Subject: Robot arm for polishing and grinding cells

Dear all,

We supply robots to builders of polishing and grinding cells, who put them into their own lines. We need a floor-standing six-axis robot arm that picks up a casting and holds it against a wheel. We expect to take about 400 a year. It should be a middle-priced machine: cost matters, but a stopped cell costs our customers more.

It must carry 50 kg, gripper included, with the centre of mass on the flange's axis and up to 80 mm beyond the flange. We need at least 1.8 m from the upright turning axis to the wrist centre, and 270° of turn in all. The three main axes must reach 100°/s and the three wrist axes 170°/s. The flange should come back to a taught point within ±0.5 mm.

The foot must fit on a round concrete plinth 900 mm across, and the arm may weigh 550 kg at most. Grippers bolt to a flange to ISO 9409-1-100-6-M8 and need two 6 mm air lines.

You will drive it from our existing cabinet. This has six amplifiers for 200 V three-phase: three of 20 A (55 A at peak) and three of 6 A (16 A at peak). It also supplies 24 V for brakes and 5 V for encoders.

The air is full of abrasive dust, water splashes about, and halls run from 5 to 40 °C. A motor must come off without taking apart the joint that it drives. The three main axes need mechanical end stops that catch a runaway at full speed under load.

Please send us a proposal.

Kind regards,
Purchasing, robot systems

## Design

**What 50 kg asks of each axis**

The link masses behind these loads are estimates, to be weighed on the first arm.

- Wrist bend: the flange lies 270 mm from the wrist centre, so the load asks 50 × 9.81 × 0.35 = 172 N m. The wrist's own 14 kg adds about 17, which makes 189 N m.
- Shoulder, lower arm level: 136 kg hangs at the elbow (load 50, wrist 14, forearm 27, elbow with motors 45). With the arm's own 42 kg that is 9.81 × (136 × 0.8 + 42 × 0.3) = about 1,200 N m.
- Elbow, forearm level: about 780 N m with the load at the flange, and 50 × 9.81 × 0.08 = 39 more with it 80 mm beyond, so about 820.
- Base: about 2,700 N m of tilt at rest and 6,700 in the fastest lift.

**Keeping the elbow's load off the shoulder drive**

1. *Parallel linkage, with the elbow drive at the shoulder.* In a plain serial arm the shoulder carries the elbow's moment too: 1,200 + 820 = 2,020 N m. Shortened to the required 1.8 m, it still asks about 1,780, and the drive gives 1,400. So a crank, a rear link and an elbow lever form a parallelogram with the lower arm, and the forearm's moment passes the shoulder drive by. Crank and lever are 290 mm between pins, link and lower arm 800 mm.

2. *Reach.* A parallelogram must not fold flat. At its limit, link and crank are still 18° apart, and the line from elbow to wrist (978 mm) is 23.6° off the lower arm's. Reach is 290 + √(800² + 978² + 2 × 800 × 978 × cos 23.6°) = 2,031 mm.

**Six drives from two motors**

3. *One large and one small motor.* Three 3.5 kW and three 1 kW servo motors suit the cabinet's two amplifier sizes. All have brakes and absolute encoders.

| Axis | Ratio | Weight asks, N m | Drive gives, rated / peak | Speed |
|---|---|---|---|---|
| Turret | 150 | none | 1,150 / 2,900 | 119°/s |
| Shoulder | 153 | 1,200 | 1,400 / 3,500 | 117°/s |
| Elbow | 153 | 820 | 1,400 / 3,500 | 117°/s |
| Roll | 93 | 189 | 200 / 500 | 190°/s |
| Bend | 88 | 189 | 200 / 390 | 200°/s |
| Flange | 55 | none | 120 / 280 | 300°/s |

4. *A hollow turning axis.* A motor on the axis would fill the space that the harness needs, and cables outside would sweep through the dust. The turret's motor therefore stands to one side and drives a hollow cycloidal reducer through 23 and 94 teeth. Seven cables rise through a 62 mm bore. Over 0.94 m of free length they twist 140 / 0.94 = 149° a metre. The reducer's bearings take 8,000 N m of tilt.

**A slim forearm close to the wheel**

5. *Wrist motors behind the elbow.* Bend and flange motors in the wrist would add 7.7 kg at 965 mm, or 73 N m, and would sit in the dust. Behind the elbow all three help to balance the forearm. Two shafts, one inside the other, run through the forearm and a hollow strain wave reducer. A bush near the middle halves the inner shaft's span, which lifts its whirling speed from about 2,000 to 8,100 rpm; it runs at 2,500.

6. *The tube.* It is 78 mm outside, with a bore that narrows from 58 to 44 mm toward the elbow as the moment grows. At the waist the fastest lift gives about 1,770 N m / 41,900 mm³ = 42 MPa; the root's fillet is estimated to reach 60 to 70. Sand-cast A356 endures about 60 in fatigue, even in T6, so the fillet's life must be worked out, and its radius enlarged if that falls short. A crossed roller bearing carries the tilt: an estimated 2,500 N m, against 7,400 allowed.

7. *The wrist.* Mitre gears turn both drives across the head. Three spur gears take the flange drive 108 mm down one cheek to a last mitre pair. Strain wave reducers of 80:1 and 50:1 sit at the joints, so play in the gears ahead of them is divided by those ratios.

**Joints that go together at 400 a year**

8. *Friction carries torque.* At each shoulder output ten M12 screws, drawn to 55 kN on a 55 mm radius, hold 10 × 55,000 × 0.15 × 0.055 = 4,540 N m, against a peak of 3,500. A pilot centres each reducer's output and one diamond pin clocks it. A round dowel beside the pilot could bind, since the pieces are bored apart.

**Stopping a runaway**

9. *Turret and shoulder* have one-use crash dampers of 1,260 and 660 J, for estimated runaways of 1,200 and 580 J without the drives' push. *The elbow* has polyurethane buffers, which take less.

**Making**

- Base: grey iron. Turret, crank and rear link: ductile iron. Lower arm, elbow lever, gear case, forearm and wrist housings: A356 aluminium, since their weight loads the drives. All are sand-cast; patterns suit 400 a year, while dies for pieces this large would not pay. Casting asks for draft, cores and bosses that leave stock to machine.
- Shafts, sleeves and hubs: C45 steel, turned, with fitted seats ground.
- Gears: 16MnCr5, hobbed (mitre gears milled), then case-hardened.
- Motor plates, drums, elbow caps and the wrist motors' mount: 6061-T6 aluminium, turned or milled.
- Connector plate and box lid: laser-cut DC01. Gaskets: die-cut NBR.
- Bought: motors, reducers, bearings, seals, dampers, connectors.

**Assembly and service**

1. Fit stop, cable tube and turret reducer to the base, then the turret and its motor.
2. Hang lower arm and crank between the cheeks, and fit reducers, plates and motors from outside.
3. Fit elbow lever with gear case, then the rear link.
4. Build up roll reducer, roller bearing, forearm, shafts and wrist motors.
5. Fit wrist head, swinging housing, gear train and tool flange.
6. Draw in the harness, close the covers, grease, and zero each axis with a 6 mm pin or gauge.

Every motor leaves with its pinion or input gear. The largest wrist pinion is 60 mm across and passes a 62 mm seat. The brake leaves too, so the arm must be propped first. A bolted prop for 1,200 N m at the shoulder and 820 at the elbow must come with it. It doesn't hold the wrist, so the gripper must come off before a wrist motor does.

**Check against the brief**

- Payload, 50 kg at 80 mm: 189 of 200 N m at rest, so it hangs on the wrist's estimated 17: a weighed wrist that asks over 28 must be lightened. The wheel's push comes on top, and the 11 N m left allow only 11 / 0.35 = 31 N in the worst position. The buyer must name this force; a larger one needs stronger roll and bend drives. When axes start together, the controller must lengthen their ramps.
- Reach, 1.8 m: met, 2.03 m.
- Turn, 270°: met, 280°.
- Speeds: met for each axis alone, 117°/s and 190°/s at the slowest. Where shoulder and elbow turn the same way, the elbow's drive must turn at the sum of both, so together they reach only 117°/s.
- Repeatability, ±0.5 mm: to be tested at steady temperature, missed over the hall's 35 K. At full reach the aluminium grows 1,741 × 0.0000215 × 35 = 1.3 mm, so the controller must correct for it, or points be taught anew. The wrist's gears leave about 2 minutes of play at the flange.
- Plinth, 900 mm: met, 2 × (337 + 48) = 770 mm over the feet. Whether the concrete holds the anchors, 450 − 337 = 113 mm from its edge, is to be worked out.
- Mass, 550 kg: met on paper. The links add up to about 460 kg, which is the data sheet's figure until the first arm has been weighed.
- Tool flange: met in rim, recess, threads and dowel hole. The rim is 125 mm across, as the standard has it, so grippers can centre on it or in the recess. At 116 mm it would leave the drum's screws almost free, but grippers could use only the recess. It half covers these screws, so the flange goes on after the drum and comes off before it.
- Cabinet: met for amplifiers, three of 20 A and three of 6 A for as many motors. Whether it supplies 3 × 1 + 3 × 0.4 = 4.2 A at 24 V and 0.9 A at 5 V, reads these encoders, and has a stop input for the limit switches of the three main axes, is to be checked.
- Air lines: fitted from a manifold at the elbow, in open loops along the forearm. Their slack over the full roll is to be tested. The cell's own hoses feed the manifold, so the cell's builder must lead them up to the moving elbow.
- Dust, splash and temperature: lip seals, O-rings and gaskets close the gear rooms and connectors; to be tested. The parts list must still name the motors' protection class.
- Motor removal: met. The turret's motor lifts out upward, with the lower arm leaned forward and the cables above the motor moved aside. The bend motor's pinion comes out through the teeth of the flange drive's wheel, so the flange must first be turned until they line up.
- Runaway: turret and shoulder missed. Their dampers have only 5 and 14 % to spare over estimated energies, and the blow may load the turret's reducer with 8,300 N m, against 4,000 at peak. Both need longer dampers, the turret's also softer, sized from weighed masses; the turret has 5° each way to spare for them, and whether that is enough is to be checked. Used dampers must be replaced. **Elbow missed:** its buffers hold the drive's peak torque, but stop only an estimated 30 % of full speed when folded and 85 % when stretched out. One-use dampers must replace them, their energy still to be worked out; reach has 0.23 m to spare. Shoulder and elbow have no limit switch either, so over its damper's 22 mm the shoulder's drive adds 3,500 × 22 / 178 = 430 J to the 580, and the damper takes 660. Both need switches that cut the drives before the stops. The turret has one, which opens 11° before its damper. That is 11 / 119 = 92 ms at full speed, where relay and contactor usually take about 50; the cabinet's own time is to be checked. With only 1°, or 8 ms, the drive could add up to 2,900 × 42 / 277 = 440 J to the 1,200, and the damper takes 1,260. The earlier switch costs 10° of turn each way.
- Cost: not costed.
- Stopped cells: the life of reducers, bearings and cables must be worked out, for which we need the buyer's duty cycle.

I haven't yet drawn the new dampers, the limit switches of shoulder and elbow, and the prop into the model that follows. All three hold up its release.

design.py (build123d, millimetres) builds the pieces and their assembly, and ends with product, the parts list, where each made piece names the folder of its shop programs. Part 1 of 5:

FILE: design.py
"""Six-axis parallel-link robot for 50 kg: turret, lower arm with crank and rear link, tube forearm, geared wrist."""

import math
from collections import defaultdict
from contextlib import contextmanager
from dataclasses import dataclass, replace

from build123d import *


# ---- Axes and pose
SHOULDER_X, SHOULDER_Z = -290, 650
ARM_LENGTH = 800
LEVER, LEVER_DROP = 290, 15  # crank and elbow lever between pins; their angle below the forearm's line
FOREARM_RISE, FOREARM_LENGTH = 160, 965
FLANGE_REACH = 270
BASE_TURN, ARM_LEAN, FOREARM_DIP, WRIST_BEND = 40, 33, 2, 86
J1_RANGE = 140  # each way; the overtravel switch is open from 142 to 164 degrees, and a crash damper meets the stop at 153
ARM_FORWARD, ARM_BACK = 90, 60  # J2 from upright; a crash damper is met 2 degrees further on
ELBOW_DOWN, ELBOW_UP = 48, 92  # J3 against the lower arm, from the pose
ELBOW_SPARE, ELBOW_OVERRUN = 0.5, 6  # degrees further on: where the buffers are met, and where their stroke ends when stretched out

# ---- Fits and standard parts
SLIP = 0.04  # comes off a spigot
WIDE_SLIP = 0.16  # the same, in the wide milled seats of the castings
PRESS = 0.03  # ground seats: a ring under a turning load
PIVOT_FIT = 0.06  # pins and elbow shaft in their castings: 0.02 of it is left in the widest bore, in aluminium that is 30 K warm
SLIDING = 0.02  # a ring that is set or floats
BONDED = 0.06  # room for retaining compound, where a press fit would be lost as aluminium warms, or has no wall
POTTED = 0.36  # the same, round a ring that finds its own place before the compound cures
DRAW_GAP = 0.4  # stays open under a clamp, so that its screws bear on the ring, whatever its width
KEYED = 0.03  # a keyed hub's bore, F7, over its shaft
RING_FIT = 0.01  # a small bearing's ground seat, m5 or N6
FLOAT = 0.5  # end room of the bearing that doesn't locate its shaft
SHIM = 1  # nominal; each is picked on assembly, to preload the elbow's taper bearings by 0.03 or to set its mitre gear's backlash
ZERO_PIN = 6  # a pair of reamed holes across each joint takes the pin or gauge by which its encoder is zeroed
DOWEL_FIT = 0.015  # comes off the hole in which a dowel is fast
DIAMOND_PINS = {"6x16": (7, 0.025), "6x20": (9, 0.025), "6x30": (8, 0.025), "8x20": (10, 0.03), "10x24": (12, 0.04)}  # length of the round shank, and what comes off the head's diameter
DIAMOND_LAND, DIAMOND_FLANK = 1, 30  # width of the head's two lands, and the angle of its flanks
LEAD_IN = 0.8
DRAFT = 1.5
PITCH = {3: 0.5, 4: 0.7, 5: 0.8, 6: 1, 8: 1.25, 10: 1.5, 12: 1.75, 16: 2, 20: 2.5}
CLEARANCE = {3: 3.4, 4: 4.5, 5: 5.5, 6: 6.6, 8: 9, 10: 11, 12: 13.5}
CAP_HEAD = {3: (5.5, 2.5), 4: (7, 3), 5: (8.5, 4), 6: (10, 5), 8: (13, 6), 10: (16, 8), 12: (18, 10)}  # ISO 4762: head, key
COUNTERBORE = {4: 8, 5: 10, 6: 11, 8: 14.5, 10: 17.5, 12: 20}
KEYS = {12: (4, 4, 2.5, 1.8), 16: (5, 5, 3, 2.3), 28: (8, 7, 4, 3.3), 30: (4, 4, 2.5, 1.8)}  # DIN 6885 by shaft: width, height, depth in shaft and hub; the thin tube takes the small key
CIRCLIPS = {12: (1, 11.5, 1.1, 2.2), 30: (1.5, 28.6, 1.6, 3.5)}  # DIN 471: thickness, groove, its width, ring's width
BALL_BEARINGS = {"6801": (12, 21, 5), "6001": (12, 28, 8), "6006": (30, 55, 13), "6808": (40, 52, 7), "6811": (55, 72, 9), "6814": (70, 90, 10), "6830": (150, 190, 20)}  # all sealed
NEEDLE_CUP, NEEDLE_RING = (35, 42, 14), (30, 35, 17)  # HK 3514 RS and its inner ring: bore, outside, width
TAPER_BEARINGS = {"32007": (35, 62, 18, 14), "32010": (50, 80, 20, 15.5)}  # bore, outside, width, outer ring's width
ROLL_BORE, ROLL_OD, ROLL_W, ROLL_PITCH, ROLLER = 120, 180, 25, 148.5, 9.5  # the forearm's crossed roller bearing

# ---- Base
BASE_R, BASE_WALL = 264, 8
RIM_R, RIM_LOW, RIM_TOP, RIM_HOLES_Z = 295, 122, 157, 143
RIM_WALL, RIM_HOLLOW = 9, (27, 144)  # the rim is hollow from below between these angles, on both sides
LIP_R, LIP_WALL, LIP_TOP = 252, 5, 168  # it stands up inside the turret's skirt, which sheds dirt and water onto the rim
SILL = 19  # the floor of the trough round the J1 reducer
WINDOWS = {90: (120, 80, 20), 180: (40, 12, 5), 270: (40, 12, 5)}  # width, height, corner: one to clean it through, and two more drains
INLET_R, INLET_Z, INLET_RISER = 166, 63, 95  # grease enters under the J1 reducer, by a nipple behind the large window
DECK_SEAT, DECK_BOSS_LOW, DECK_BOSS_R = 75, 50, 119
CONE_TOP, CONE_FOOT = (54, 73), (7, 15)  # the deck is a cone from the boss to the wall's foot: its under and upper face at each
TUNNEL_HALF, TUNNEL_TOP, CLAMP_Z, CLAMP_PITCH = 55, 47, 36, 15  # the harness's way under the cone, and its sealed entry
ANCHOR_R, FOOT_R, FOOT_T, FOOT_BOSS_D = 337, 48, 25, 52
ANCHOR_L = 90  # a floor anchor is drawn without what lies in the concrete
PORT_X, PORT_BACK, PORT_HALF, PORT_LOW, PORT_TOP, PORT_WALL, PORT_FRAME = 340, 182, 110, 4, 124, 6, 16  # the connectors' porch, a closed room
PORT_Z = (PORT_LOW + PORT_TOP) / 2
POWER_Y, SIGNAL_Y, SOCKET_Z = -21, 72, -20  # the two sockets, from the porch's middle
LOOP_R = 36  # behind them each lead rises in a loop, whose 75 mm of slack let the plate come forward
STOP_R, STOP_SIZE, STOP_SLOT, STOP_Z = 280, (28, 44, 49), 5, 187
DOG_SIZE, DOG_ANGLE, SWITCH_R = (20, 104, 10), J1_RANGE + 13, 278

# ---- J1 drive
J1_CARRIER_D, J1_CASE_D, J1_FLANGE_D, J1_SPIGOT_D = 236, 284, 344, 140
J1_FLANGE_LOW, J1_FLANGE_TOP, J1_O_RING, J1_CASE_TOP, J1_TOP = 110, 135, 141, 147, 159
J1_MODULE, J1_PINION_TEETH, J1_GEAR_TEETH, J1_RATIO = 2.5, 23, 94, 36.75
J1_MOTOR_X = J1_MODULE * (J1_PINION_TEETH + J1_GEAR_TEETH) / 2
J1_GEAR_SEAT, J1_GEAR_PILOT, J1_GEAR_WEB = 172, 86, 10
TUBE_D, TUBE_BORE, TUBE_COLLAR, TUBE_LOW, TUBE_CORD = 70, 62, 90, 64, 3

# ---- Turret
SKIRT_R, DRUM_R, TURRET_HALF, TURRET_WALL = 261, 258, 238, 10
SKIRT_LOW, LEDGE = 159, 255
FLOOR_LOW, FLOOR_TOP, MOTOR_PAD = 198, 209, 213
PAD_D, LAND_D, SEAL_BOSS_D = 168, 26, 112  # the J1 motor stands on a ring and four lands, which are milled with its pilot
DRAINS, DRAIN_SIZE = (45, 150), (30, 12)  # slots at the foot of the tub's wall, below the cable tube's mouth
BARREL_R, BARREL_IN, BARREL_OUT = 155, 128, 240
WEB_IN, HEEL_X, HEEL_W, HEEL_TOP, HEEL_BLEND = BARREL_IN + 7, -178, 50, 335, 22  # each cheek's front web stands on the tub by a heel
BOX_HALF, BOX_END, BOX_LOW, BOX_TOP, BOX_EAVE, BOX_RIDGE_X, BOX_BLEND = 120, 362, 230, 397, 322, 295, 60
BULKHEAD, ENTRY_Y, ENTRY_Z = (258, 264), -76, 364  # the box's inner wall, and where the cables pass it
LUG_R, LUG_LOW, LUG_STEP, LUG_ANGLE = 292, 172, 205, 21
DAMPER_D, DAMPER_L, DAMPER_R, DAMPER_ANGLE, DAMPER_BACK = 30, 56, 277, 20, 50  # a damper lies square to the radius at this angle, and begins so far short of it
J2_STOP_R, J2_STOP_Y, J2_STOP_ANGLE, J2_STOP_SPREAD = 178, 89, -3, 17  # the shoulder's two dampers end this far to each side of their lug's middle
J2_DAMPER_L, BUFFER_H = 30, 25
FRONT_EYE, REAR_EYE = (-386, 214, 836), (120, 214, 460)
SIDE_SLOT = (-58, 268, 0, 296)
HARNESS_HOLE, GROMMET_D, LOOM_D, BUNDLE_D = (-202, 466), 50, 25, 37
BUNDLE_CLIP_AT, BARREL_BOSS = (-30, 350), (-137, 610)

# ---- Shoulder drives
J2_SEAT, J2_OUTPUT = 190, 120  # from the middle plane
J2_FLANGE_D, J2_FLANGE_T, J2_CASE_D, J2_CARRIER_D, J2_SPIGOT_D, J2_RATIO = 280, 25, 240, 200, 80, 153
PLATE_T = BARREL_OUT - J2_SEAT - J2_FLANGE_T
BIG_MOTOR, BIG_NOTCH, BIG_LENGTH, BIG_FLANGE_T, BIG_SPIGOT = 205, 46, 128, 19, 110
BIG_SHAFT, BIG_SHAFT_L, BIG_CAP_D, BIG_CAP_L = 28, 50, 78, 95

# ---- Lower arm: x along it, z toward its front
ARM_HALF, ARM_WALL, ARM_HUB_R, ARM_TIP_R, ARM_PANEL = 108, 9, 128, 66, 4
ARM_SIDE = [(0, 0, ARM_HUB_R), (300, -245, -250), (400, -393, -400), (ARM_LENGTH, 0, ARM_TIP_R), (300, -237, 400), (125, -47, 198)]
LOWER_FORK, LOWER_FORK_END, UPPER_FORK, UPPER_FORK_END = 70, 265, 68, 625
ARM_BOSSES = [(230, 111), (222, 28), (385, 113)]
ARM_BUFFER_R, ARM_BUFFER_Y = 274, 48  # where the crank meets its buffers when folded
ARM_ENTRY, ARM_EXIT = (-20, 84), (560, 52)  # the wrist cables enter at the lower fork and leave by the far side
ARM_CLIPS = [(325, 138), (535, 100)]
FORK_PAD, FORK_PAD_Y = [(585, 100, 8), (640, 80, 8), (640, 104, 6)], (76, 98)  # a wedge on the front of each leg of the upper fork
CRANK_BEARING_Y = 84
LOOM_ANGLE = 150  # where the loom enters the lower fork
OPEN_STOP, OPEN_STOP_Y, OPEN_STOP_W = 142, 34, 44  # where the elbow lever meets its buffers in the upper fork when stretched out

# ---- Crank, rear link and pivots
CRANK_HUB_R, CRANK_NEAR, CRANK_FAR, CRANK_TIP_R = 70, -20, 65, 38
FORK_IN, FORK_OUT = 34, 64
EYE_R, EYE_HALF, EYE_BORE, ROD_DEPTH, ROD_HALF = 42, 31, 56, 46, 17
PIN_HEAD_D, PIN_SHOULDER, PIN_FLANGE_D, PIN_FLANGE_T = 45, 3, 54, 2.5
ELBOW_HUB, ELBOW_BEARING_Y, ELBOW_SLEEVE_D = 64, 80, 60
ELBOW_LAND, ELBOW_STEP_D = 40, 52  # the shaft is tight in the lever over this length at each side, and thicker at the far one
CAP_D, CAP_SEAT, CAP_T, CAP_PLUG_D = 106, 106, 12, 52
CAP_WEB, CAGE_D, TIE_D, ELBOW_BORE = (104.5, 110), 73, 22, 25  # the cap's web stands clear of the bearing's cage

# ---- Elbow lever: x toward the rear, z up
LEVER_PIN = (LEVER * math.cos(math.radians(LEVER_DROP)), -LEVER * math.sin(math.radians(LEVER_DROP)))
LEVER_HALF, LEVER_TOP, LEVER_LOW, LEVER_FRONT, LUG_END_R = 56, 58, -52, -72, 35
THROAT_R, THROAT_Z = 28, -34  # the hollow between beam and lug, and its crown: a sharper one cracks in a sand casting
CHANNEL_HALF, THROAT_IN, THROAT_X = 39, 24, 172  # the walls thicken inward toward the hollow
SADDLE_TOP, SADDLE_END = 60, 62

# ---- Forearm and its drives: x from the wrist centre toward the elbow
FOREARM_D, ROOT_D, RIB_D, RIB_W, RIBS = 78, 98, 114, 7, 12
FOREARM_BORE, WAIST_BORE, ROOT_BORE = 58, 44, 56  # the wall grows with the moment, and stays thick under the seam, so that the root flange feeds the waist
ROOT_START, ROOT_SEAM, RIB_END = 620, 690, 755
COLLAR_X, COLLAR_JOINT, COLLAR_END, COLLAR_D = 100, 138, 154, 86  # the collar is a pair of flanges, the wrist head's and the forearm's
NOSE_D, NOSE_BORE, NOSE_X, NOSE_PILOT = 62, 46, 46, 20  # the nose centres the head and holds a bearing, but carries no moment
COLLAR_FILLET, ROOT_FILLET = 4, 7
ROOT_FLANGE_D, ROOT_FLANGE_X, HUB_X, HUB_PILOT = 144, 787, 806, 102
RING_R, SEAL_RING_X, DRUM_X, CASE_X, CASE_BACK, BLOCK_END, MOTOR_X = 102, 805, 817, 887, 966, 1034, 1050
ROLL_X, HUB_END, J4_SEAT, J4_OUTPUT, J4_INPUT = 833, 870, 913, 883, 961
J4_FRONT_BEARING, J4_REAR_BEARING, J4_SHAFT_D = J4_OUTPUT - FLOAT - BALL_BEARINGS["6811"][2], 959, 59  # the input runs in two ball bearings, which take the loads of all three gear pairs
J4_FLANGE_D, J4_FLANGE_T, J4_CASE_D, J4_OUTPUT_D, J4_INPUT_D, J4_BORE, J4_RATIO = 175, 14, 140, 118, 64, 46, 50
BLOCK_HALF, BLOCK_LOW, BLOCK_STEP, TOWER_HALF, TOWER_TOP = 100, -77, 17, 47, 107
WRIST_MODULE, WRIST_GEAR_W = 1.5, 14
J4_TEETH, J56_TEETH = (28, 52), (38, 42)  # pinion, wheel
MOTOR_R = WRIST_MODULE * sum(J4_TEETH) / 2
J4_PLANE, J5_PLANE, J6_PLANE = 978, 994, 1014  # front faces of the three gear pairs
SMALL_MOTOR, SMALL_LENGTH, SMALL_FLANGE_T, SMALL_SPIGOT, SMALL_SHAFT, SMALL_SHAFT_L = 86, 186, 10, 62, 16, 50
MID_D, MID_BORE, MID_SEAT, MID_FRONT, MID_END = 32, 20, 30, 29, 1012
INNER_D, SHAFT_D = 16, 12

# ---- Wrist: y along J5, J6 along -z
HEAD_R, HEAD_NEAR, HEAD_FAR, NECK_D = 58, -40, 50, 78
CHEEK_IN, TRAIN_FLOOR, CHEEK_OUT, COVER_OUT, CHEEK_HALF, CHEEK_LOW = -51, -68, -88, -102, 53, -148
FAR_PAD, FAR_OUT, FAR_R = 70, 116, 68
SWING_R, J6_SEAT, J6_DRUM_R, J6_DRUM_END = 69, -195, 72, -232
TOOL_D, TOOL_RECESS, TOOL_PCD, TOOL_TOP = 125, 63, 100, -235  # rim, recess, threads and dowel hole of ISO 9409-1-100-6-M8
WAVE_FLANGE_D, WAVE_FLANGE_T, WAVE_CASE_D, WAVE_OUTPUT_D, WAVE_LENGTH, J5_RATIO, J6_RATIO = 138, 12, 108, 80, 48, 80, 50
TRAIN_MODULE, TRAIN_TEETH, TRAIN_W = 2, 27, 14
TRAIN_STEP = TRAIN_MODULE * TRAIN_TEETH
MITRE_MODULE, BIG_MITRE, SMALL_MITRE = 2, (28, 9), (16, 7)  # teeth, face width
SLEEVE_D, SLEEVE_FLANGE_D, SLEEVE_FLANGE_T = 40, 58, 6
SHEET, GASKET = 3, 2


# ---- Planes, outlines and features that many pieces share

def top(z, x=0, y=0):
    return Plane((x, y, z), x_dir=(1, 0, 0), z_dir=(0, 0, 1))


def under(z, x=0, y=0):
    return Plane((x, y, z), x_dir=(1, 0, 0), z_dir=(0, 0, -1))


def side(y, x=0, z=0, way=None):
    """A face across y that looks away from the middle plane, or along way."""
    return Plane((x, y, z), x_dir=(1, 0, 0), z_dir=(0, way or math.copysign(1, y), 0))


def rear(x, y=0, z=0):
    return Plane((x, y, z), x_dir=(0, 1, 0), z_dir=(1, 0, 0))


def front(x, y=0, z=0):
    return Plane((x, y, z), x_dir=(0, -1, 0), z_dir=(-1, 0, 0))


def radial(x, angle, r):
    """A face on the forearm's line that looks outward at an angle from +y."""
    return Plane((x, *polar(r, angle)), x_dir=(1, 0, 0), z_dir=(0, *polar(1, angle)))


def about_y(angle, u=0, v=0, y=0, x=0, z=0):
    """A face along a radius from an axis along y, which looks anticlockwise; u lies out along the radius, and v off it."""
    return Plane(Pos(x, y, z) * Rot(0, -angle, 0) * Pos(u, 0, v))


def polar(r, angle):
    return r * math.cos(math.radians(angle)), r * math.sin(math.radians(angle))


def turned_by(angle, *points):
    """Sharp corners for belt(), turned about the origin."""
    return [(*Vector(p).rotate(Axis.Z, angle).to_tuple()[:2], 0) for p in points]


def circle_of(d, count, start=0, span=360):
    return [polar(d / 2, start + span * k / count) for k in range(count)]


def corners(x, y):
    return [(x, y), (-x, y), (-x, -y), (x, -y)]


def belt(circles, grow=0):
    """The outline that a belt takes, anticlockwise, round circles (x, y, r); a negative r is a hollow curve."""
    circles = [(Vector(x, y), r + grow) for x, y, r in circles]
    normals = [math.atan2((b - a).Y, (b - a).X) - math.acos((r - s) / (b - a).length) for (a, r), (b, s) in zip(circles, circles[1:] + circles[:1])]
    spot = lambda k, t: circles[k][0] + Vector(math.cos(t), math.sin(t)) * circles[k][1]
    edges = []
    for k, (_, r) in enumerate(circles):
        start, end = normals[k - 1], normals[k]
        turn = (end - start) % math.tau if r > 0 else -((start - end) % math.tau)
        if r:
            edges.append(Edge.make_three_point_arc(spot(k, start), spot(k, start + turn / 2), spot(k, end)))
        edges.append(Edge.make_line(spot(k, end), spot((k + 1) % len(circles), end)))
    return Face(Wire(edges))


def oblong(x0, y0, x1, y1, r):
    return [(x0 + r, y0 + r, r), (x1 - r, y0 + r, r), (x1 - r, y1 - r, r), (x0 + r, y1 - r, r)]


def pad(plane, outline, height, taper=0, edge=0, mode=Mode.ADD):
    """Extrudes an outline from a plane, with draft, and rounds the far edge."""
    with BuildPart() as body:
        extrude(plane * outline, amount=abs(height), dir=plane.z_dir * math.copysign(1, height), taper=taper)
        if edge:
            fillet(body.faces().sort_by(Axis(plane.origin, plane.z_dir * height))[-1].edges(), edge)
    add(body.part, mode=mode)


def pad_both(outline, half, taper=DRAFT, edge=0, mode=Mode.ADD):
    """The same from the middle plane to both sides; the outline lies in x and z."""
    with BuildPart() as body:
        pad(Plane.XZ, outline, half, taper, edge)
        mirror(about=Plane.XZ)
    add(body.part, mode=mode)


def spin(profile, plane=Plane.XY, mode=Mode.ADD):
    """Revolves a section of (r, z), or (r, z, corner radius), about a plane's normal."""
    section = Face(Wire.make_polygon([(p[0], 0, p[1]) for p in profile]))
    for r, z, radius in (p for p in profile if len(p) == 3):
        section = section.fillet_2d(radius, [section.vertices().sort_by_distance((r, 0, z))[0]])
    revolve(plane * section, axis=Axis(plane.origin, plane.z_dir), mode=mode)


def tube(bore, d, z0, z1):
    return [(bore / 2, z0), (d / 2, z0), (d / 2, z1), (bore / 2, z1)]


def stepped(z0, outside, inside=(), chamfer=0.5):
    """A turned section from z0 up. Each step is (diameter, z where it ends); outer corners get a chamfer."""
    def run(steps):
        starts = [z0, *(z for _, z in steps[:-1])]
        return [p for (d, z), start in zip(steps, starts) for p in ((d / 2, start), (d / 2, z))]

    points = [Vector(p) for p in run(outside) + run(inside or [(0, outside[-1][1])])[::-1]]
    section = []
    for a, b, c in zip(points[-1:] + points, points, points[1:] + points[:1]):
        size = min(chamfer, 0.4 * (b - a).length, 0.4 * (c - b).length)
        if b.X > 0 and (b - a).cross(c - b).Z > 0 and size >= 0.3:
            section += [b + (a - b).normalized() * size, b + (c - b).normalized() * size]
        else:
            section.append(b)
    return [(round(p.X, 3), round(p.Y, 3)) for p in section]


@dataclass
class Holes:
    """Like holes on a plane whose normal points out of the metal."""
    plane: Plane
    points: list
    d: float
    depth: float
    thread: float = 0  # length of the thread; d is then its major diameter
    pitch: float = 0
    sink: tuple = ()  # counterbore: diameter, depth
    reamed: bool = False
    through: bool = False

    def places(self, down=0):
        return [self.plane.location * Pos(x, y, -down) for x, y in self.points]


def tapped(plane, points, m, length, through=False, pitch=0):
    pitch = pitch or PITCH[m]
    return Holes(plane, points, m, length if through else length + 3 * pitch, length, pitch, through=through)


def passing(plane, points, m, length, sunk=0):
    return Holes(plane, points, CLEARANCE[m], length, sink=(COUNTERBORE[m], sunk) if sunk else (), through=True)


def zero_hole(plane, point=(0, 0), depth=8, through=False):
    return Holes(plane, [point], ZERO_PIN, depth, reamed=True, through=through)


def grease_port(plane, depth, point=(0, 0)):
    """M10 x 1 for a nipple or a drain plug, drilled through."""
    return Holes(plane, [point], 10, depth, 10, 1, through=True)


def port_bosses(ports, r=10):
    for port in ports:
        spin([(0, -8), (1.3 * r, -8), (r, 0), (0, 0)], port.plane)


def drill(*sets):
    tools = []
    for h in sets:
        steps = [h.sink] if h.sink else []
        steps += [(h.d, h.thread), (round(h.d - h.pitch, 1), h.depth)] if 0 < h.thread < h.depth else [(h.d, h.depth)]
        starts = [0, *(z for _, z in steps[:-1])]
        with BuildPart() as tool:
            spin([(0, 0), *(p for (d, z), z0 in zip(steps, starts) for p in ((d / 2, -z0), (d / 2, -z))), (0, -h.depth)])
        tools += [tool.part.solid().moved(place) for place in h.places()]
    add(tools, mode=Mode.SUBTRACT)


@dataclass
class Seat:
    """A stepped bore about a plane's origin: steps of (diameter, depth), and which of them begin with a lead-in."""
    plane: Plane
    steps: list
    led: tuple = (0,)


def bore(*seats):
    for s in seats:
        walls = []
        for k, ((d, z), start) in enumerate(zip(s.steps, [0, *(z for _, z in s.steps[:-1])])):
            walls += [(d / 2 + LEAD_IN, -start), (d / 2, -start - LEAD_IN)] if k in s.led else [(d / 2, -start)]
            walls.append((d / 2, -z))
        spin([(0, 0), *walls, (0, walls[-1][1])], s.plane, Mode.SUBTRACT)


# ---- Bolt circles that two pieces share
J1_CARRIER_BOLTS, J1_DOWEL = circle_of(190, 12, 15), [(95, 0)]
J1_CASE_BOLTS = circle_of(316, 7, 167, 7 * 26) + circle_of(316, 4, 37, 4 * 26)  # none beside the pinion, nor under the shoulder's stop
J1_CASE_DOWEL = [polar(158, 141)]
J1_GEAR_BOLTS = circle_of(106, 6)
J2_CASE_BOLTS = circle_of(260, 16, 11.25)
J2_OUTPUT_BOLTS, J2_OUTPUT_DOWELS = circle_of(110, 10, 18), circle_of(110, 2)  # M12, drawn to 55 kN (130 N m) on dry faces: their friction carries the torque
J2_OUTPUT_PIN = J2_OUTPUT_DOWELS[:1]  # the pilot centres arm and crank, so one of the carrier's two holes clocks them
BIG_MOTOR_BOLTS = circle_of(225, 4, 45)
CAP_BOLTS = circle_of(93, 6)
SADDLE_BOLTS = [(x, s * y) for x, y in ((-42, 41), (42, 15), (42, 44)) for s in (-1, 1)]  # the forearm's weight pulls on the rear four
ROOT_BOLTS, ROOT_DOWEL = circle_of(126, 12, 15), [(-63, 0)]
RING_BOLTS = circle_of(191, 12, 15)
J4_CASE_BOLTS = circle_of(158, 12, 15)
J4_OUTPUT_BOLTS, J4_DOWEL = circle_of(88, 12, 15), [(44, 0)]
J4_INPUT_BOLTS = circle_of(55, 6)
MOTOR_SPOTS = circle_of(2 * MOTOR_R, 3, 90)  # J4 on top, J5 on the near side, J6 on the far side
SMALL_MOTOR_BOLTS = circle_of(100, 4, 45)
MOUNT_BOLTS = [(0, 100), *((s * y, z) for s in (-1, 1) for y, z in ((40, 60), (93, -30), (52, -70)))]
MOUNT_DOWELS = [(-60, 10), (60, 10)]
WAVE_CASE_BOLTS = circle_of(125, 12, 15)
J5_OUTPUT_BOLTS, J6_OUTPUT_BOLTS = circle_of(55, 8, 22.5), circle_of(46, 8, 22.5)  # the heads of the second lie within the tool flange's recess
WAVE_DOWEL = [(33, 0)]
SLEEVE_BOLTS = circle_of(49, 4, 45)
COLLAR_BOLTS, COLLAR_DOWEL = corners(42, 29), (39, 0)  # M10, drawn to 25 kN (45 N m): their friction alone holds 760 N m
COVER_BOLTS = [(s * x, z) for s in (-1, 1) for x, z in ((34, 24), (42, -54), (40, -128))]
FAR_BOLTS = [(s * x, z) for s in (-1, 1) for x, z in ((18, -94), (34, -136))]
FAR_DOWELS = [(0, -84), (0, -140)]
PORT_BOLTS = [*corners(101, 51), *corners(34, 51), (101, 0), (-101, 0)]
PORT_OUTLINE, PORT_OPENING = (oblong(k - PORT_HALF, k + PORT_LOW - PORT_Z, PORT_HALF - k, PORT_TOP - PORT_Z - k, 5) for k in (2, PORT_FRAME + 1))
CLAMP_BOLTS, ENTRY_BOLTS, DOG_BOLTS = [(-60, 0), (60, 0)], [(-28, 0), (28, 0)], [(0, -24), (0, 24)]
J1_ZERO = (SWITCH_R, 18)  # under the turret's lug; the rim's hole lies a quarter turn on
LID_BOLTS, LID_OUTLINE, LID_OPENING = [*corners(102, 33), (0, 33), (0, -33)], oblong(-110, -40, 110, 40, 6), oblong(-94, -26, 94, 26, 6)


# ---- Base

FEET = (45, 135, 225, 315)
BASE_SEAT = Seat(top(DECK_SEAT), [(J1_SPIGOT_D, 5.5), (TUBE_COLLAR, DECK_SEAT - TUBE_LOW), (TUBE_BORE, DECK_SEAT - DECK_BOSS_LOW)], led=(0, 1))
BASE_CARRIER_HOLES = tapped(top(DECK_SEAT), J1_CARRIER_BOLTS, 12, DECK_SEAT - DECK_BOSS_LOW, through=True)
BASE_DOWEL_HOLE = Holes(top(DECK_SEAT), J1_DOWEL, 10 - DOWEL_FIT, 14, reamed=True)
BASE_ANCHOR_HOLES = Holes(top(FOOT_T + 4), circle_of(2 * ANCHOR_R, 4, FEET[0]), 24, FOOT_T + 4, through=True)
STOP_SEAT = top(RIM_TOP - STOP_SLOT, -STOP_R)  # the slot's flank takes the blow, and the screw the 50 kN that would tip the block
BASE_STOP_HOLES = tapped(STOP_SEAT, [(0, 0)], 12, RIM_TOP - STOP_SLOT - RIM_LOW, through=True)
BASE_DOG_HOLES = [tapped(Plane(Rot(0, 0, s * DOG_ANGLE) * Pos(SWITCH_R, 0, RIM_TOP)), DOG_BOLTS, 5, 14) for s in (-1, 1)]
BASE_ZERO_HOLE = zero_hole(top(RIM_TOP), (-J1_ZERO[1], J1_ZERO[0]), RIM_TOP - RIM_LOW, through=True)
BASE_RIM_HOLES = [tapped(Plane((*polar(RIM_R, a), RIM_HOLES_Z), z_dir=(*polar(1, a), 0)), [(0, 0)], 8, RIM_WALL + 4, through=RIM_HOLLOW[0] < abs(a) < RIM_HOLLOW[1]) for a in range(-170, 180, 10) if a]
BASE_PORT_HOLES = tapped(rear(PORT_X, 0, PORT_Z), PORT_BOLTS, 5, 10)
BASE_CLAMP_HOLES = tapped(rear(PORT_BACK, 0, CLAMP_Z), CLAMP_BOLTS, 5, 12)
BASE_EARTH_HOLE = tapped(rear(PORT_BACK, -30, 92), [(0, 0)], 6, 10)  # behind the connector plate, on bare metal
BASE_INLET = Holes(side(INLET_R, 0, INLET_Z), [(0, 0)], 10, INLET_R - INLET_RISER + 4, 10, 1)
BASE_RISER = Holes(top(DECK_SEAT), [(0, INLET_RISER)], 8, DECK_SEAT - INLET_Z)
STOP_SLOT_END = STOP_R - LIP_R - 4


def base_casting():
    inner, lip = BASE_R - BASE_WALL, LIP_R - LIP_WALL
    with BuildPart() as foot:
        pad(Plane.XY, belt([(215, -110, 20), (ANCHOR_R, 0, FOOT_R), (215, 110, 20)]), FOOT_T, 3, 6)
        pad(Plane.XY, belt([(215, -90, 20), (ANCHOR_R - 47, -26, 16), (ANCHOR_R - 47, 26, 16), (215, 90, 20)]), FOOT_T - 11, 5, 4, Mode.SUBTRACT)
        spin([(0, 10), (FOOT_BOSS_D / 2 + 1, 10), (FOOT_BOSS_D / 2, FOOT_T + 4), (0, FOOT_T + 4)], top(0, ANCHOR_R))
        for y in (-44, 44):
            pad(Plane.XZ.offset(y - 7), belt([(240, 0, 0), (314, 0, 0), (314, 15, 0), (280, RIM_LOW + 5, 0), (280, RIM_TOP - 4, 0), (240, RIM_TOP - 4, 0)]), 14)
    hollow = belt([(BASE_R, RIM_LOW - 12, 0), (RIM_R - RIM_WALL, RIM_LOW - 12, 0), (RIM_R - RIM_WALL - 5, RIM_TOP - 13, 5), (BASE_R + 5, RIM_TOP - 13, 5)])
    with BuildPart() as base:
        spin([(0, 0), (BASE_R + 1, 0), (BASE_R, RIM_LOW, 4), (RIM_R, RIM_LOW, 4), (RIM_R, RIM_TOP), (LIP_R, RIM_TOP), (LIP_R, LIP_TOP, 2), (0, LIP_TOP)])
        for start in (RIM_HOLLOW[0], -RIM_HOLLOW[1]):
            revolve((Plane.XZ * hollow).rotate(Axis.Z, start), Axis.Z, RIM_HOLLOW[1] - RIM_HOLLOW[0], mode=Mode.SUBTRACT)
        with PolarLocations(0, len(FEET), FEET[0]):
            add(foot.part)
        spin([(0, DECK_SEAT), (DECK_BOSS_R, DECK_SEAT), (DECK_BOSS_R + 1, CONE_TOP[1]), (inner, CONE_FOOT[1], 8), (inner, RIM_TOP - 16, 8), (lip, RIM_TOP - 5, 4), (lip, LIP_TOP), (0, LIP_TOP)], mode=Mode.SUBTRACT)
        pad(rear(100), belt(oblong(-TUNNEL_HALF - 14, 10, TUNNEL_HALF + 14, TUNNEL_TOP + 12, 14)), PORT_BACK - 104)
        spin([(0, 0), (10, 0), (10, DECK_BOSS_R - INLET_R - 6), (0, DECK_BOSS_R - INLET_R - 6)], BASE_INLET.plane)
        spin([(0, 0), (inner + 1, 0), (inner, CONE_FOOT[0], 4), (DECK_BOSS_R + 3, CONE_TOP[0], 12), (DECK_BOSS_R - 11, DECK_BOSS_LOW, 12), (0, DECK_BOSS_LOW)], mode=Mode.SUBTRACT)
        spin([(80, DECK_BOSS_LOW), (78, DECK_BOSS_LOW + 10, 4), (48, DECK_BOSS_LOW + 10, 4), (46, DECK_BOSS_LOW)], mode=Mode.SUBTRACT)
        for angle, (width, height, r) in WINDOWS.items():
            pad(Plane(Rot(0, 0, angle) * rear(inner - 12, 0, SILL).location), belt(oblong(-width / 2, 0, width / 2, height, r)), 30, mode=Mode.SUBTRACT)
        pad(rear(PORT_BACK - PORT_WALL), belt(oblong(-PORT_HALF, PORT_LOW, PORT_HALF, PORT_TOP, 6)), PORT_X - 3 - PORT_BACK + PORT_WALL)
        pad(BASE_PORT_HOLES.plane, belt(PORT_OUTLINE), -4)  # the gasket's land
        spin([(0, 0), (10, 0), (8, -17, 2), (0, -17)], BASE_EARTH_HOLE.plane)
        pad(BASE_PORT_HOLES.plane, belt(PORT_OPENING), -PORT_FRAME - 1, mode=Mode.SUBTRACT)
        pad(rear(PORT_BACK), belt(oblong(PORT_WALL - PORT_HALF, PORT_LOW + PORT_WALL, PORT_HALF - PORT_WALL, PORT_TOP - PORT_WALL, 6)), PORT_X - PORT_FRAME - PORT_BACK, mode=Mode.SUBTRACT)
        pad(rear(100), belt(oblong(-TUNNEL_HALF, -10, TUNNEL_HALF, TUNNEL_TOP, 8)), PORT_BACK - PORT_WALL - 100, mode=Mode.SUBTRACT)
        pad(BASE_CLAMP_HOLES.plane, belt(oblong(3 - TUNNEL_HALF, -10, TUNNEL_HALF - 3, 10, 7)), -10, mode=Mode.SUBTRACT)
        spin(tube(0, TUBE_BORE - 8, 0, RIM_TOP), mode=Mode.SUBTRACT)
    return base.part


def make_base():
    with BuildPart() as base:
        add(base_casting())
        bore(BASE_SEAT)
        pad(STOP_SEAT, belt(oblong(-40, -STOP_SIZE[1] / 2, STOP_SLOT_END, STOP_SIZE[1] / 2, 10)), STOP_SLOT, mode=Mode.SUBTRACT)
        drill(BASE_CARRIER_HOLES, BASE_DOWEL_HOLE, BASE_ANCHOR_HOLES, BASE_STOP_HOLES, BASE_ZERO_HOLE, BASE_PORT_HOLES, BASE_CLAMP_HOLES, BASE_EARTH_HOLE, BASE_INLET, *BASE_DOG_HOLES, *BASE_RIM_HOLES)
        drill(BASE_RISER)
    return base.part


# ---- Turret

CHEEK_SIDE = [(SHOULDER_X, SHOULDER_Z, BARREL_R), (-400, 385, -120), (-185, LEDGE + 34, 34), (300, LEDGE, 0), (300, 392, 0), (112, 468, -40)]
TURRET_PILOT = Seat(under(J1_FLANGE_TOP), [(J1_CASE_D, J1_CASE_TOP + 3 - J1_FLANGE_TOP)])
TURRET_SEAL_SEAT = Seat(top(MOTOR_PAD), [(90, 10.5), (TUBE_D + 4, MOTOR_PAD - FLOOR_LOW)])
TURRET_MOTOR_SEAT = Seat(top(MOTOR_PAD, J1_MOTOR_X), [(BIG_SPIGOT, 8), (72, 67)])
MOTOR_LANDS = [(top(MOTOR_PAD), 64, SEAL_BOSS_D), (top(MOTOR_PAD, J1_MOTOR_X), 64, PAD_D), *((top(MOTOR_PAD, J1_MOTOR_X + x, y), 0, LAND_D) for x, y in BIG_MOTOR_BOLTS)]  # plane, bore, diameter
TURRET_BARREL_SEATS = [Seat(side(s * BARREL_OUT, SHOULDER_X, SHOULDER_Z), [(J2_FLANGE_D + 1, BARREL_OUT - J2_SEAT), (J2_CASE_D, BARREL_OUT - J2_SEAT + 33)], led=(0, 1)) for s in (-1, 1)]
TURRET_CASE_HOLES = passing(top(MOTOR_PAD), J1_CASE_BOLTS, 12, MOTOR_PAD - J1_FLANGE_TOP, sunk=17)
TURRET_MOTOR_HOLES = tapped(top(MOTOR_PAD, J1_MOTOR_X), BIG_MOTOR_BOLTS, 12, 22)
TURRET_BARREL_HOLES = [tapped(side(s * J2_SEAT, SHOULDER_X, SHOULDER_Z), J2_CASE_BOLTS, 10, 24) for s in (-1, 1)]
TURRET_EYE_HOLES = [tapped(top(z), [(x, -y), (x, y)], 16, 31) for x, y, z in (FRONT_EYE, REAR_EYE)]
TURRET_PAD_HOLES = [tapped(Plane.XZ.offset(TURRET_HALF + 3), [(-156, z) for z in (320, 388, 456)], 8, 13, through=True),
                    tapped(side(-TURRET_HALF), [(-168, 478)], 8, TURRET_WALL, through=True), tapped(side(-TURRET_HALF - 1.5), [BARREL_BOSS], 8, 10)]
TURRET_LID_HOLES = tapped(rear(BOX_END + 2, 0, (BOX_LOW + BOX_EAVE) / 2), LID_BOLTS, 5, 12, through=True)
TURRET_SWITCH_HOLE = tapped(under(LUG_LOW), [(SWITCH_R, 0)], 12, BOX_LOW + 8 - LUG_LOW, through=True, pitch=1)
TURRET_CLIP_HOLE = tapped(side(-WEB_IN, -240, 350, 1), [(0, 0)], 6, 14)
TURRET_BUNDLE_HOLE = tapped(side(20 - TURRET_HALF, *BUNDLE_CLIP_AT, 1), [(0, 0)], 6, 12)
TURRET_ENTRY_HOLES = tapped(front(BULKHEAD[0], ENTRY_Y, ENTRY_Z), ENTRY_BOLTS, 4, BULKHEAD[1] - BULKHEAD[0], through=True)
TURRET_DAMPER_HOLES = [tapped(Plane(Rot(0, 0, s * DAMPER_ANGLE) * side(-s * DAMPER_BACK, DAMPER_R, STOP_Z, s).location), [(0, 0)], 10, 15) for s in (-1, 1)]
TURRET_STOP_HOLES = [tapped(about_y(J2_STOP_ANGLE + s * J2_STOP_SPREAD + 90 - 90 * s, s * J2_STOP_R, -J2_DAMPER_L, J2_STOP_Y, SHOULDER_X, SHOULDER_Z), [(0, 0)], 10, 15) for s in (1, -1)]
TURRET_DOWEL_HOLE = Holes(under(J1_FLANGE_TOP), [(x, -y) for x, y in J1_CASE_DOWEL], 10 - DOWEL_FIT, 14, reamed=True)
STOP_LUG_END, J2_ZERO_Y = J2_STOP_R + 19, 79
TURRET_ZERO_HOLES = [zero_hole(under(LUG_LOW), (J1_ZERO[0], -J1_ZERO[1])),
                     zero_hole(about_y(J2_STOP_ANGLE - 90, 0, STOP_LUG_END, J2_ZERO_Y, SHOULDER_X, SHOULDER_Z), depth=STOP_LUG_END - 150, through=True)]  # with the lower arm upright
TURRET_GREASE = [grease_port(top(FLOOR_TOP), FLOOR_TOP - FLOOR_LOW, (-70, y)) for y in (-60, 60)]  # outlet and vent: the grease comes up through the reducer
J2_DRAIN_ANGLE, J2_DRAIN_Y = -67.5, 140  # the shoulder reducers drain at their output ends, through a notch in each barrel's lip


def turret_plan(inset):
    with BuildSketch() as plan:
        Circle(DRUM_R - inset)
        with Locations((-300, 0)):
            Rectangle(600, 2 * DRUM_R + 10)
        Rectangle(1200, 2 * (TURRET_HALF - inset), mode=Mode.INTERSECT)
        fillet(plan.vertices().filter_by_position(Axis.X, 10, DRUM_R - 50), 140 - inset)
    return plan.sketch


def big_flange(grow=0):
    with BuildSketch() as flange:
        Rectangle(BIG_MOTOR + 2 * grow, BIG_MOTOR + 2 * grow)
        Circle(131 + grow, mode=Mode.INTERSECT)
    return flange.sketch

def turret_casting():
    wall = TURRET_WALL
    box_side = [(200, BOX_LOW + 5, 5), (BOX_END - 5, BOX_LOW + 5, 5), (BOX_END - 8, BOX_EAVE - 3, 8), (BOX_RIDGE_X - 3, BOX_TOP - 8, 8), (200, BOX_TOP - 5, 5)]
    box_room = [(150, BOX_LOW + 14, 6), (BOX_END - 16, BOX_LOW + 14, 6), (BOX_END - 16, BOX_EAVE - 4, 6), (BOX_RIDGE_X - 5, BOX_TOP - 14, 6), (150, BOX_TOP - 14, 6)]
    with BuildPart() as room:
        pad(top(LEDGE + wall), turret_plan(wall), 700)
        pad_both(belt([(-274, 470, 0), (-196, LEDGE, 0), (400, LEDGE, 0), (400, 900, 0), (-274, 900, 0)]), 300, 0, mode=Mode.INTERSECT)
    with BuildPart() as well:
        spin([(0, FLOOR_TOP), (DRUM_R - wall - 1, FLOOR_TOP, 8), (DRUM_R - wall - 1, LEDGE + 20), (0, LEDGE + 20)])
        pad_both(belt(oblong(-500, 0, 500, 1000, 1)), TURRET_HALF - wall - 1, 0, mode=Mode.INTERSECT)
    with BuildPart() as flange:  # stiffens the cheek's sloping edge
        pad(top(480), belt([(-215, 232, 0), (-215, BARREL_IN + 9, 0), (-172, BARREL_IN + 9, 0), (-80, 208, 0), (10, 232, 0)]), 340)
        pad_both(belt([(-260, 480, 0), (36, 480, 0), (-260, 843, 0)]), 300, 0, mode=Mode.SUBTRACT)
        x, y, z = REAR_EYE
        pad(top(z - 58), belt([(x - 4, y - 4, 12), (x - 45, TURRET_HALF - 5, 0), (x - 130, TURRET_HALF - 5, 0), (x - 105, TURRET_HALF - wall - 149, -150)]), 150)  # the wall thickens inward into the rear eye's boss
        mirror(about=Plane.XZ)
    with BuildPart() as heel:  # the tub's wall rises into the web, and swells inward to carry it
        y, z = WEB_IN - HEEL_BLEND, LEDGE + 2
        pad(rear(0), belt([(y - 5, LEDGE, 0), (WEB_IN + 5, LEDGE, 0), (WEB_IN, z + HEEL_BLEND + 5, 0), (y, z + HEEL_BLEND, -HEEL_BLEND), (y - 5, z, 0)]), -SKIRT_R)
        spin(tube(0, 2 * (DRUM_R - wall - 1), 0, HEEL_TOP), mode=Mode.SUBTRACT)
        pad(Plane.XZ.offset(-WEB_IN), belt([(-228, FLOOR_TOP, 0), (-210, FLOOR_TOP, 0), (HEEL_X - 40, LEDGE + 5, 40), (-228, HEEL_TOP, 0)]), -HEEL_W)
        spin(tube(0, 2 * (SKIRT_R - 1), 0, HEEL_TOP), mode=Mode.INTERSECT)
        mirror(about=Plane.XZ)
    with BuildPart() as blend:  # the drum's wall runs into the box's sides
        y = BOX_HALF + BOX_BLEND
        x = math.sqrt((DRUM_R + BOX_BLEND) ** 2 - y ** 2)
        pad(top(BOX_LOW + 4), belt([(*polar(DRUM_R - 4.5, 40), 4.5), (*polar(DRUM_R - 4.5, 26), 4.5), (x + 10, BOX_HALF - 5, 5), (x, y, -BOX_BLEND)]), BOX_TOP - BOX_LOW - 4, edge=4)
        mirror(about=Plane.XZ)
    with BuildPart() as barrel:
        spin([(0, BARREL_IN), (BARREL_R + 1, BARREL_IN, 6), (BARREL_R + 1, TURRET_HALF + 0.5, 4), (148, TURRET_HALF + 0.5), (147, BARREL_OUT), (0, BARREL_OUT)], side(0, SHOULDER_X, SHOULDER_Z, 1))
        x, y, z = FRONT_EYE
        pad(top(690), belt([(x, y, 21), (x + 44, y, 21)]), z - 690)
        crown = SHOULDER_Z + BARREL_R
        pad(Plane.XZ.offset(-y - 17), belt([(x + 44, crown - 12, 0), (SHOULDER_X + 24, crown - 5, 0), (x + 44, z - 3, 0)]), 34)  # the eye's boss runs out on the barrel's crown
        spin([(0, 100), (146, 100), (146, J2_SEAT - 38, 8), (116, J2_SEAT - 28, 3), (116, J2_SEAT + 4), (136, J2_SEAT + 4), (136, 250), (0, 250)], side(0, SHOULDER_X, SHOULDER_Z, 1), Mode.SUBTRACT)
        pad(about_y(J2_DRAIN_ANGLE - 90, 0, 130, 0, SHOULDER_X, SHOULDER_Z), belt(oblong(-12, 100, 12, J2_DRAIN_Y + 12, 11)), 40, mode=Mode.SUBTRACT)
        x, y, z = REAR_EYE
        spin([(0, FLOOR_TOP - 5), (11, FLOOR_TOP - 5), (12, 385), (20, 420), (19, z), (0, z)], top(0, x, y))
        for x, low, high in ((-156, 320, 456), (60, 332, 408)):
            pad(Plane.XZ.offset(2 - TURRET_HALF), belt([(x, low, 17), (x, high, 17)]), -5, 40)
        mirror(about=Plane.XZ)
    with BuildPart() as boss:  # under the floor
        spin([(0, J1_FLANGE_TOP), (J1_FLANGE_D / 2 - 1, J1_FLANGE_TOP), (J1_FLANGE_D / 2 - 1, J1_FLANGE_TOP + 8, 3), (151, J1_CASE_TOP + 1, 5), (152, FLOOR_LOW + 2), (0, FLOOR_LOW + 2)])
        for x, y in J1_CASE_DOWEL:
            spin([(0, J1_FLANGE_TOP + 2), (12, J1_FLANGE_TOP + 2), (11, J1_FLANGE_TOP + 22, 4), (0, J1_FLANGE_TOP + 22)], top(0, x, y))
        for x, y in J1_CASE_BOLTS:
            spin([(0, J1_FLANGE_TOP + 2), (12, J1_FLANGE_TOP + 2), (15, FLOOR_LOW + 3), (0, FLOOR_LOW + 3)], top(0, x, y))
        spin([(0, J1_FLANGE_TOP + 2), (42, J1_FLANGE_TOP + 2, 6), (56, FLOOR_LOW + 2), (0, FLOOR_LOW + 2)], top(0, J1_MOTOR_X))
        for x, y in (BIG_MOTOR_BOLTS[0], BIG_MOTOR_BOLTS[3]):
            spin([(0, 178), (13, 178, 4), (15, FLOOR_LOW + 3), (0, FLOOR_LOW + 3)], top(0, J1_MOTOR_X + x, y))
    with BuildPart() as stop:  # on the far barrel, for the shoulder's dampers; it runs on into the cheek
        rise = lambda r: r * math.tan(math.radians(J2_STOP_SPREAD)) - J2_DAMPER_L / math.cos(math.radians(J2_STOP_SPREAD))
        pad_both(belt([(r, s * rise(r), 0) for r, s in ((150, -1), (STOP_LUG_END, -1), (STOP_LUG_END, 1), (150, 1))]), TURRET_HALF, 0)
        plan = [(150, LOWER_FORK + 2, 0), (STOP_LUG_END + 1, LOWER_FORK + 2, 0), (STOP_LUG_END - 59, 135, 60), (174, TURRET_HALF - 2, 0), (150, TURRET_HALF - 2, 0)]
        pad(top(-40), belt(plan), 80, mode=Mode.INTERSECT)
        root = [(122, 24, 0), (BARREL_R - 8, 50, 0), (BARREL_R + 15, 34, -15), (176, 14, 0)]  # it flares into the barrel's lip, which is filled behind it
        pad(Plane.XZ.offset(-ARM_HALF - 6), belt([*((r, -t, k) for r, t, k in root), *root[::-1]]), -52)
    with BuildPart() as turret:
        pad(top(LEDGE - 1), turret_plan(0), 700)
        add(room.part, mode=Mode.SUBTRACT)
        add(flange.part)
        pad_both(belt(CHEEK_SIDE), 300, 0, mode=Mode.INTERSECT)
        pad(top(LEDGE - 5), belt(oblong(-500, -WEB_IN, -150, WEB_IN, 1)), 700, mode=Mode.SUBTRACT)
        spin(tube(0, 2 * BARREL_R - 6, -300, 300), side(0, SHOULDER_X, SHOULDER_Z, 1), Mode.SUBTRACT)
        spin([(SKIRT_R - 5, SKIRT_LOW), (SKIRT_R, SKIRT_LOW, 2), (SKIRT_R - 1, FLOOR_LOW), (SKIRT_R - 1, LEDGE + 2), (0, LEDGE + 2), (0, FLOOR_LOW), (SKIRT_R - 8, FLOOR_LOW, 8)])
        add(well.part, mode=Mode.SUBTRACT)
        with BuildPart():
            pad_both(belt(box_side), BOX_HALF, 0, 4)
            spin(tube(0, 2 * DRUM_R - wall, 0, 500), mode=Mode.SUBTRACT)
        add([heel.part, blend.part])
        add(barrel.part)
        add(boss.part)
        add(Pos(SHOULDER_X, 0, SHOULDER_Z) * Rot(0, -J2_STOP_ANGLE, 0) * stop.part)
        spin(tube(0, 20, TURRET_HALF - 16, TURRET_HALF + 1.5), side(0, *BARREL_BOSS, -1))
        spin([(0, -12), (14, -12), (11, 0), (0, 0)], TURRET_BUNDLE_HOLE.plane)
        pad_both(belt(box_room), BOX_HALF - 6, 0, 4, Mode.SUBTRACT)
        pad(rear(BULKHEAD[0]), belt(oblong(2 - BOX_HALF, BOX_LOW + 4, BOX_HALF - 2, BOX_TOP - 4, 4)), BULKHEAD[1] - BULKHEAD[0])
        pad(TURRET_ENTRY_HOLES.plane, belt(oblong(-22, -12, 22, 12, 3)), -12, mode=Mode.SUBTRACT)
        pad_both(belt(oblong(*SIDE_SLOT, 5)), 300, 0, mode=Mode.SUBTRACT)
        spin(tube(0, GROMMET_D, -300, 300), side(0, *HARNESS_HOLE, 1), Mode.SUBTRACT)
        spin([(0, 0), (J1_CASE_D / 2 - 4, 0), (J1_CASE_D / 2 - 4, J1_CASE_TOP), (J1_CASE_D / 2 + 0.5, J1_CASE_TOP + 2), (J1_CASE_D / 2 + 0.5, FLOOR_LOW, 4), (32, FLOOR_LOW), (32, 230), (0, 230)], mode=Mode.SUBTRACT)
        spin([(0, 152), (31, 152, 4), (32, 230), (0, 230)], top(0, J1_MOTOR_X), Mode.SUBTRACT)
        lug = Face(Wire.make_polygon([(DRUM_R - 4, 0, LUG_STEP), (LUG_R, 0, LUG_STEP), (LUG_R, 0, BOX_LOW + 2), (DRUM_R - 4, 0, BOX_LOW + 2)]))
        revolve(lug.rotate(Axis.Z, -LUG_ANGLE), Axis.Z, 2 * LUG_ANGLE)
        seats = turned_by(DAMPER_ANGLE, (DAMPER_R + DAMPER_D / 2 + 1, -DAMPER_BACK), (DAMPER_R - 25, -DAMPER_BACK))
        pad(top(LUG_LOW), belt([*((x, -y, r) for x, y, r in seats[::-1]), *seats]), LUG_STEP - LUG_LOW + 2)
        pad(top(FLOOR_TOP + 1, J1_MOTOR_X), big_flange(2), 300, mode=Mode.SUBTRACT)
        for plane, inside, d in MOTOR_LANDS:
            spin(tube(inside, d, FLOOR_TOP - 1 - MOTOR_PAD, 0), plane)
        for x, y in (BIG_MOTOR_BOLTS[0], BIG_MOTOR_BOLTS[3]):  # room to mill the rear lands, and for a socket wrench
            spin(tube(0, 62, BOX_EAVE, 500), top(0, J1_MOTOR_X + x, y), Mode.SUBTRACT)
        for angle in DRAINS:
            pad(Plane(Rot(0, 0, angle) * rear(DRUM_R - 25, 0, FLOOR_TOP).location), belt(oblong(-DRAIN_SIZE[0] / 2, 0, DRAIN_SIZE[0] / 2, DRAIN_SIZE[1], 4)), 35, mode=Mode.SUBTRACT)
        lid = rear(BOX_END - 3, 0, (BOX_LOW + BOX_EAVE) / 2)
        pad(lid, belt(LID_OUTLINE), 5)
        pad(lid.offset(5), belt(LID_OPENING), -20, mode=Mode.SUBTRACT)
    return turret.part


def make_turret():
    with BuildPart() as turret:
        add(turret_casting())
        bore(TURRET_PILOT, TURRET_SEAL_SEAT, TURRET_MOTOR_SEAT, *TURRET_BARREL_SEATS)
        drill(TURRET_CASE_HOLES, TURRET_MOTOR_HOLES, TURRET_LID_HOLES, TURRET_SWITCH_HOLE, TURRET_CLIP_HOLE, TURRET_BUNDLE_HOLE, TURRET_ENTRY_HOLES, *TURRET_BARREL_HOLES, *TURRET_EYE_HOLES, *TURRET_PAD_HOLES,
              TURRET_DOWEL_HOLE, *TURRET_DAMPER_HOLES, *TURRET_STOP_HOLES, *TURRET_ZERO_HOLES, *TURRET_GREASE)
    return turret.part


# ---- Lower arm

ARM_OUTPUT_SEAT = Seat(side(-J2_OUTPUT), [(J2_SPIGOT_D, 6)])
ARM_BEARING_SEAT = Seat(side(ARM_HALF + 2), [(BALL_BEARINGS["6830"][1] + POTTED, ARM_HALF + 2 - CRANK_BEARING_Y + FLOAT), (180, ARM_HALF + 2 - LOWER_FORK)])
ARM_ELBOW_SEATS = [Seat(side(s * ARM_HALF, ARM_LENGTH), [(CAP_D + 1, ARM_HALF - CAP_SEAT), (TAPER_BEARINGS["32010"][1], ARM_HALF - UPPER_FORK)], led=(0, 1)) for s in (-1, 1)]
ARM_OUTPUT_HOLES = tapped(side(-J2_OUTPUT), J2_OUTPUT_BOLTS, 12, 30)
ARM_OUTPUT_DOWELS = Holes(side(-J2_OUTPUT), J2_OUTPUT_PIN, 10 - DOWEL_FIT, 14, reamed=True)
ARM_CAP_HOLES = [tapped(side(s * CAP_SEAT, ARM_LENGTH), CAP_BOLTS, 5, 13) for s in (-1, 1)]
ARM_BOSS_HOLES = [tapped(side(-ARM_HALF - 2), [(x, z)], 8, 14, through=x > LOWER_FORK_END) for x, z in ARM_BOSSES]
CRANK_SHUT, SHUT_SEAT = 90 - ARM_LEAN + LEVER_DROP - FOREARM_DIP - (ELBOW_DOWN + ELBOW_SPARE), CRANK_TIP_R - 0.5 + BUFFER_H  # the buffers stand square to the crank's flank
ARM_BUFFER_HOLES = tapped(about_y(180 - CRANK_SHUT, -ARM_BUFFER_R, -SHUT_SEAT), [(0, -ARM_BUFFER_Y), (0, ARM_BUFFER_Y)], 8, 23)
# Two horns on the far leg meet the shoulder's dampers
REAR_HORN, LOW_HORN = J2_STOP_ANGLE + J2_STOP_SPREAD - (90 - ARM_BACK - 2), 360 + J2_STOP_ANGLE - J2_STOP_SPREAD - (90 + ARM_FORWARD + 2)
LEVER_OPEN, OPEN_SEAT = FOREARM_DIP - (90 - ARM_LEAN) - (ELBOW_UP + ELBOW_SPARE), LEVER_LOW - BUFFER_H
ARM_OPEN_HOLES = tapped(about_y(LEVER_OPEN, OPEN_STOP, OPEN_SEAT, x=ARM_LENGTH), [(0, -OPEN_STOP_Y), (0, OPEN_STOP_Y)], 8, 23)
ARM_CLIP_HOLE = tapped(Plane(Rot(0, -LOOM_ANGLE, 0) * Pos(ARM_HUB_R - 2, -LOWER_FORK, 0) * Rot(0, 0, -45) * side(0, way=1).location), [(0, 0)], 6, 12)
J3_ZERO = (-58, -36)  # on the elbow lever, with the forearm square to the lower arm
ARM_ZERO_HOLES = [zero_hole(about_y(J2_STOP_ANGLE - 180, 0, ARM_HUB_R - 2, J2_ZERO_Y), depth=10), zero_hole(side(ARM_HALF, ARM_LENGTH + J3_ZERO[1], -J3_ZERO[0]), depth=ARM_HALF - UPPER_FORK, through=True)]
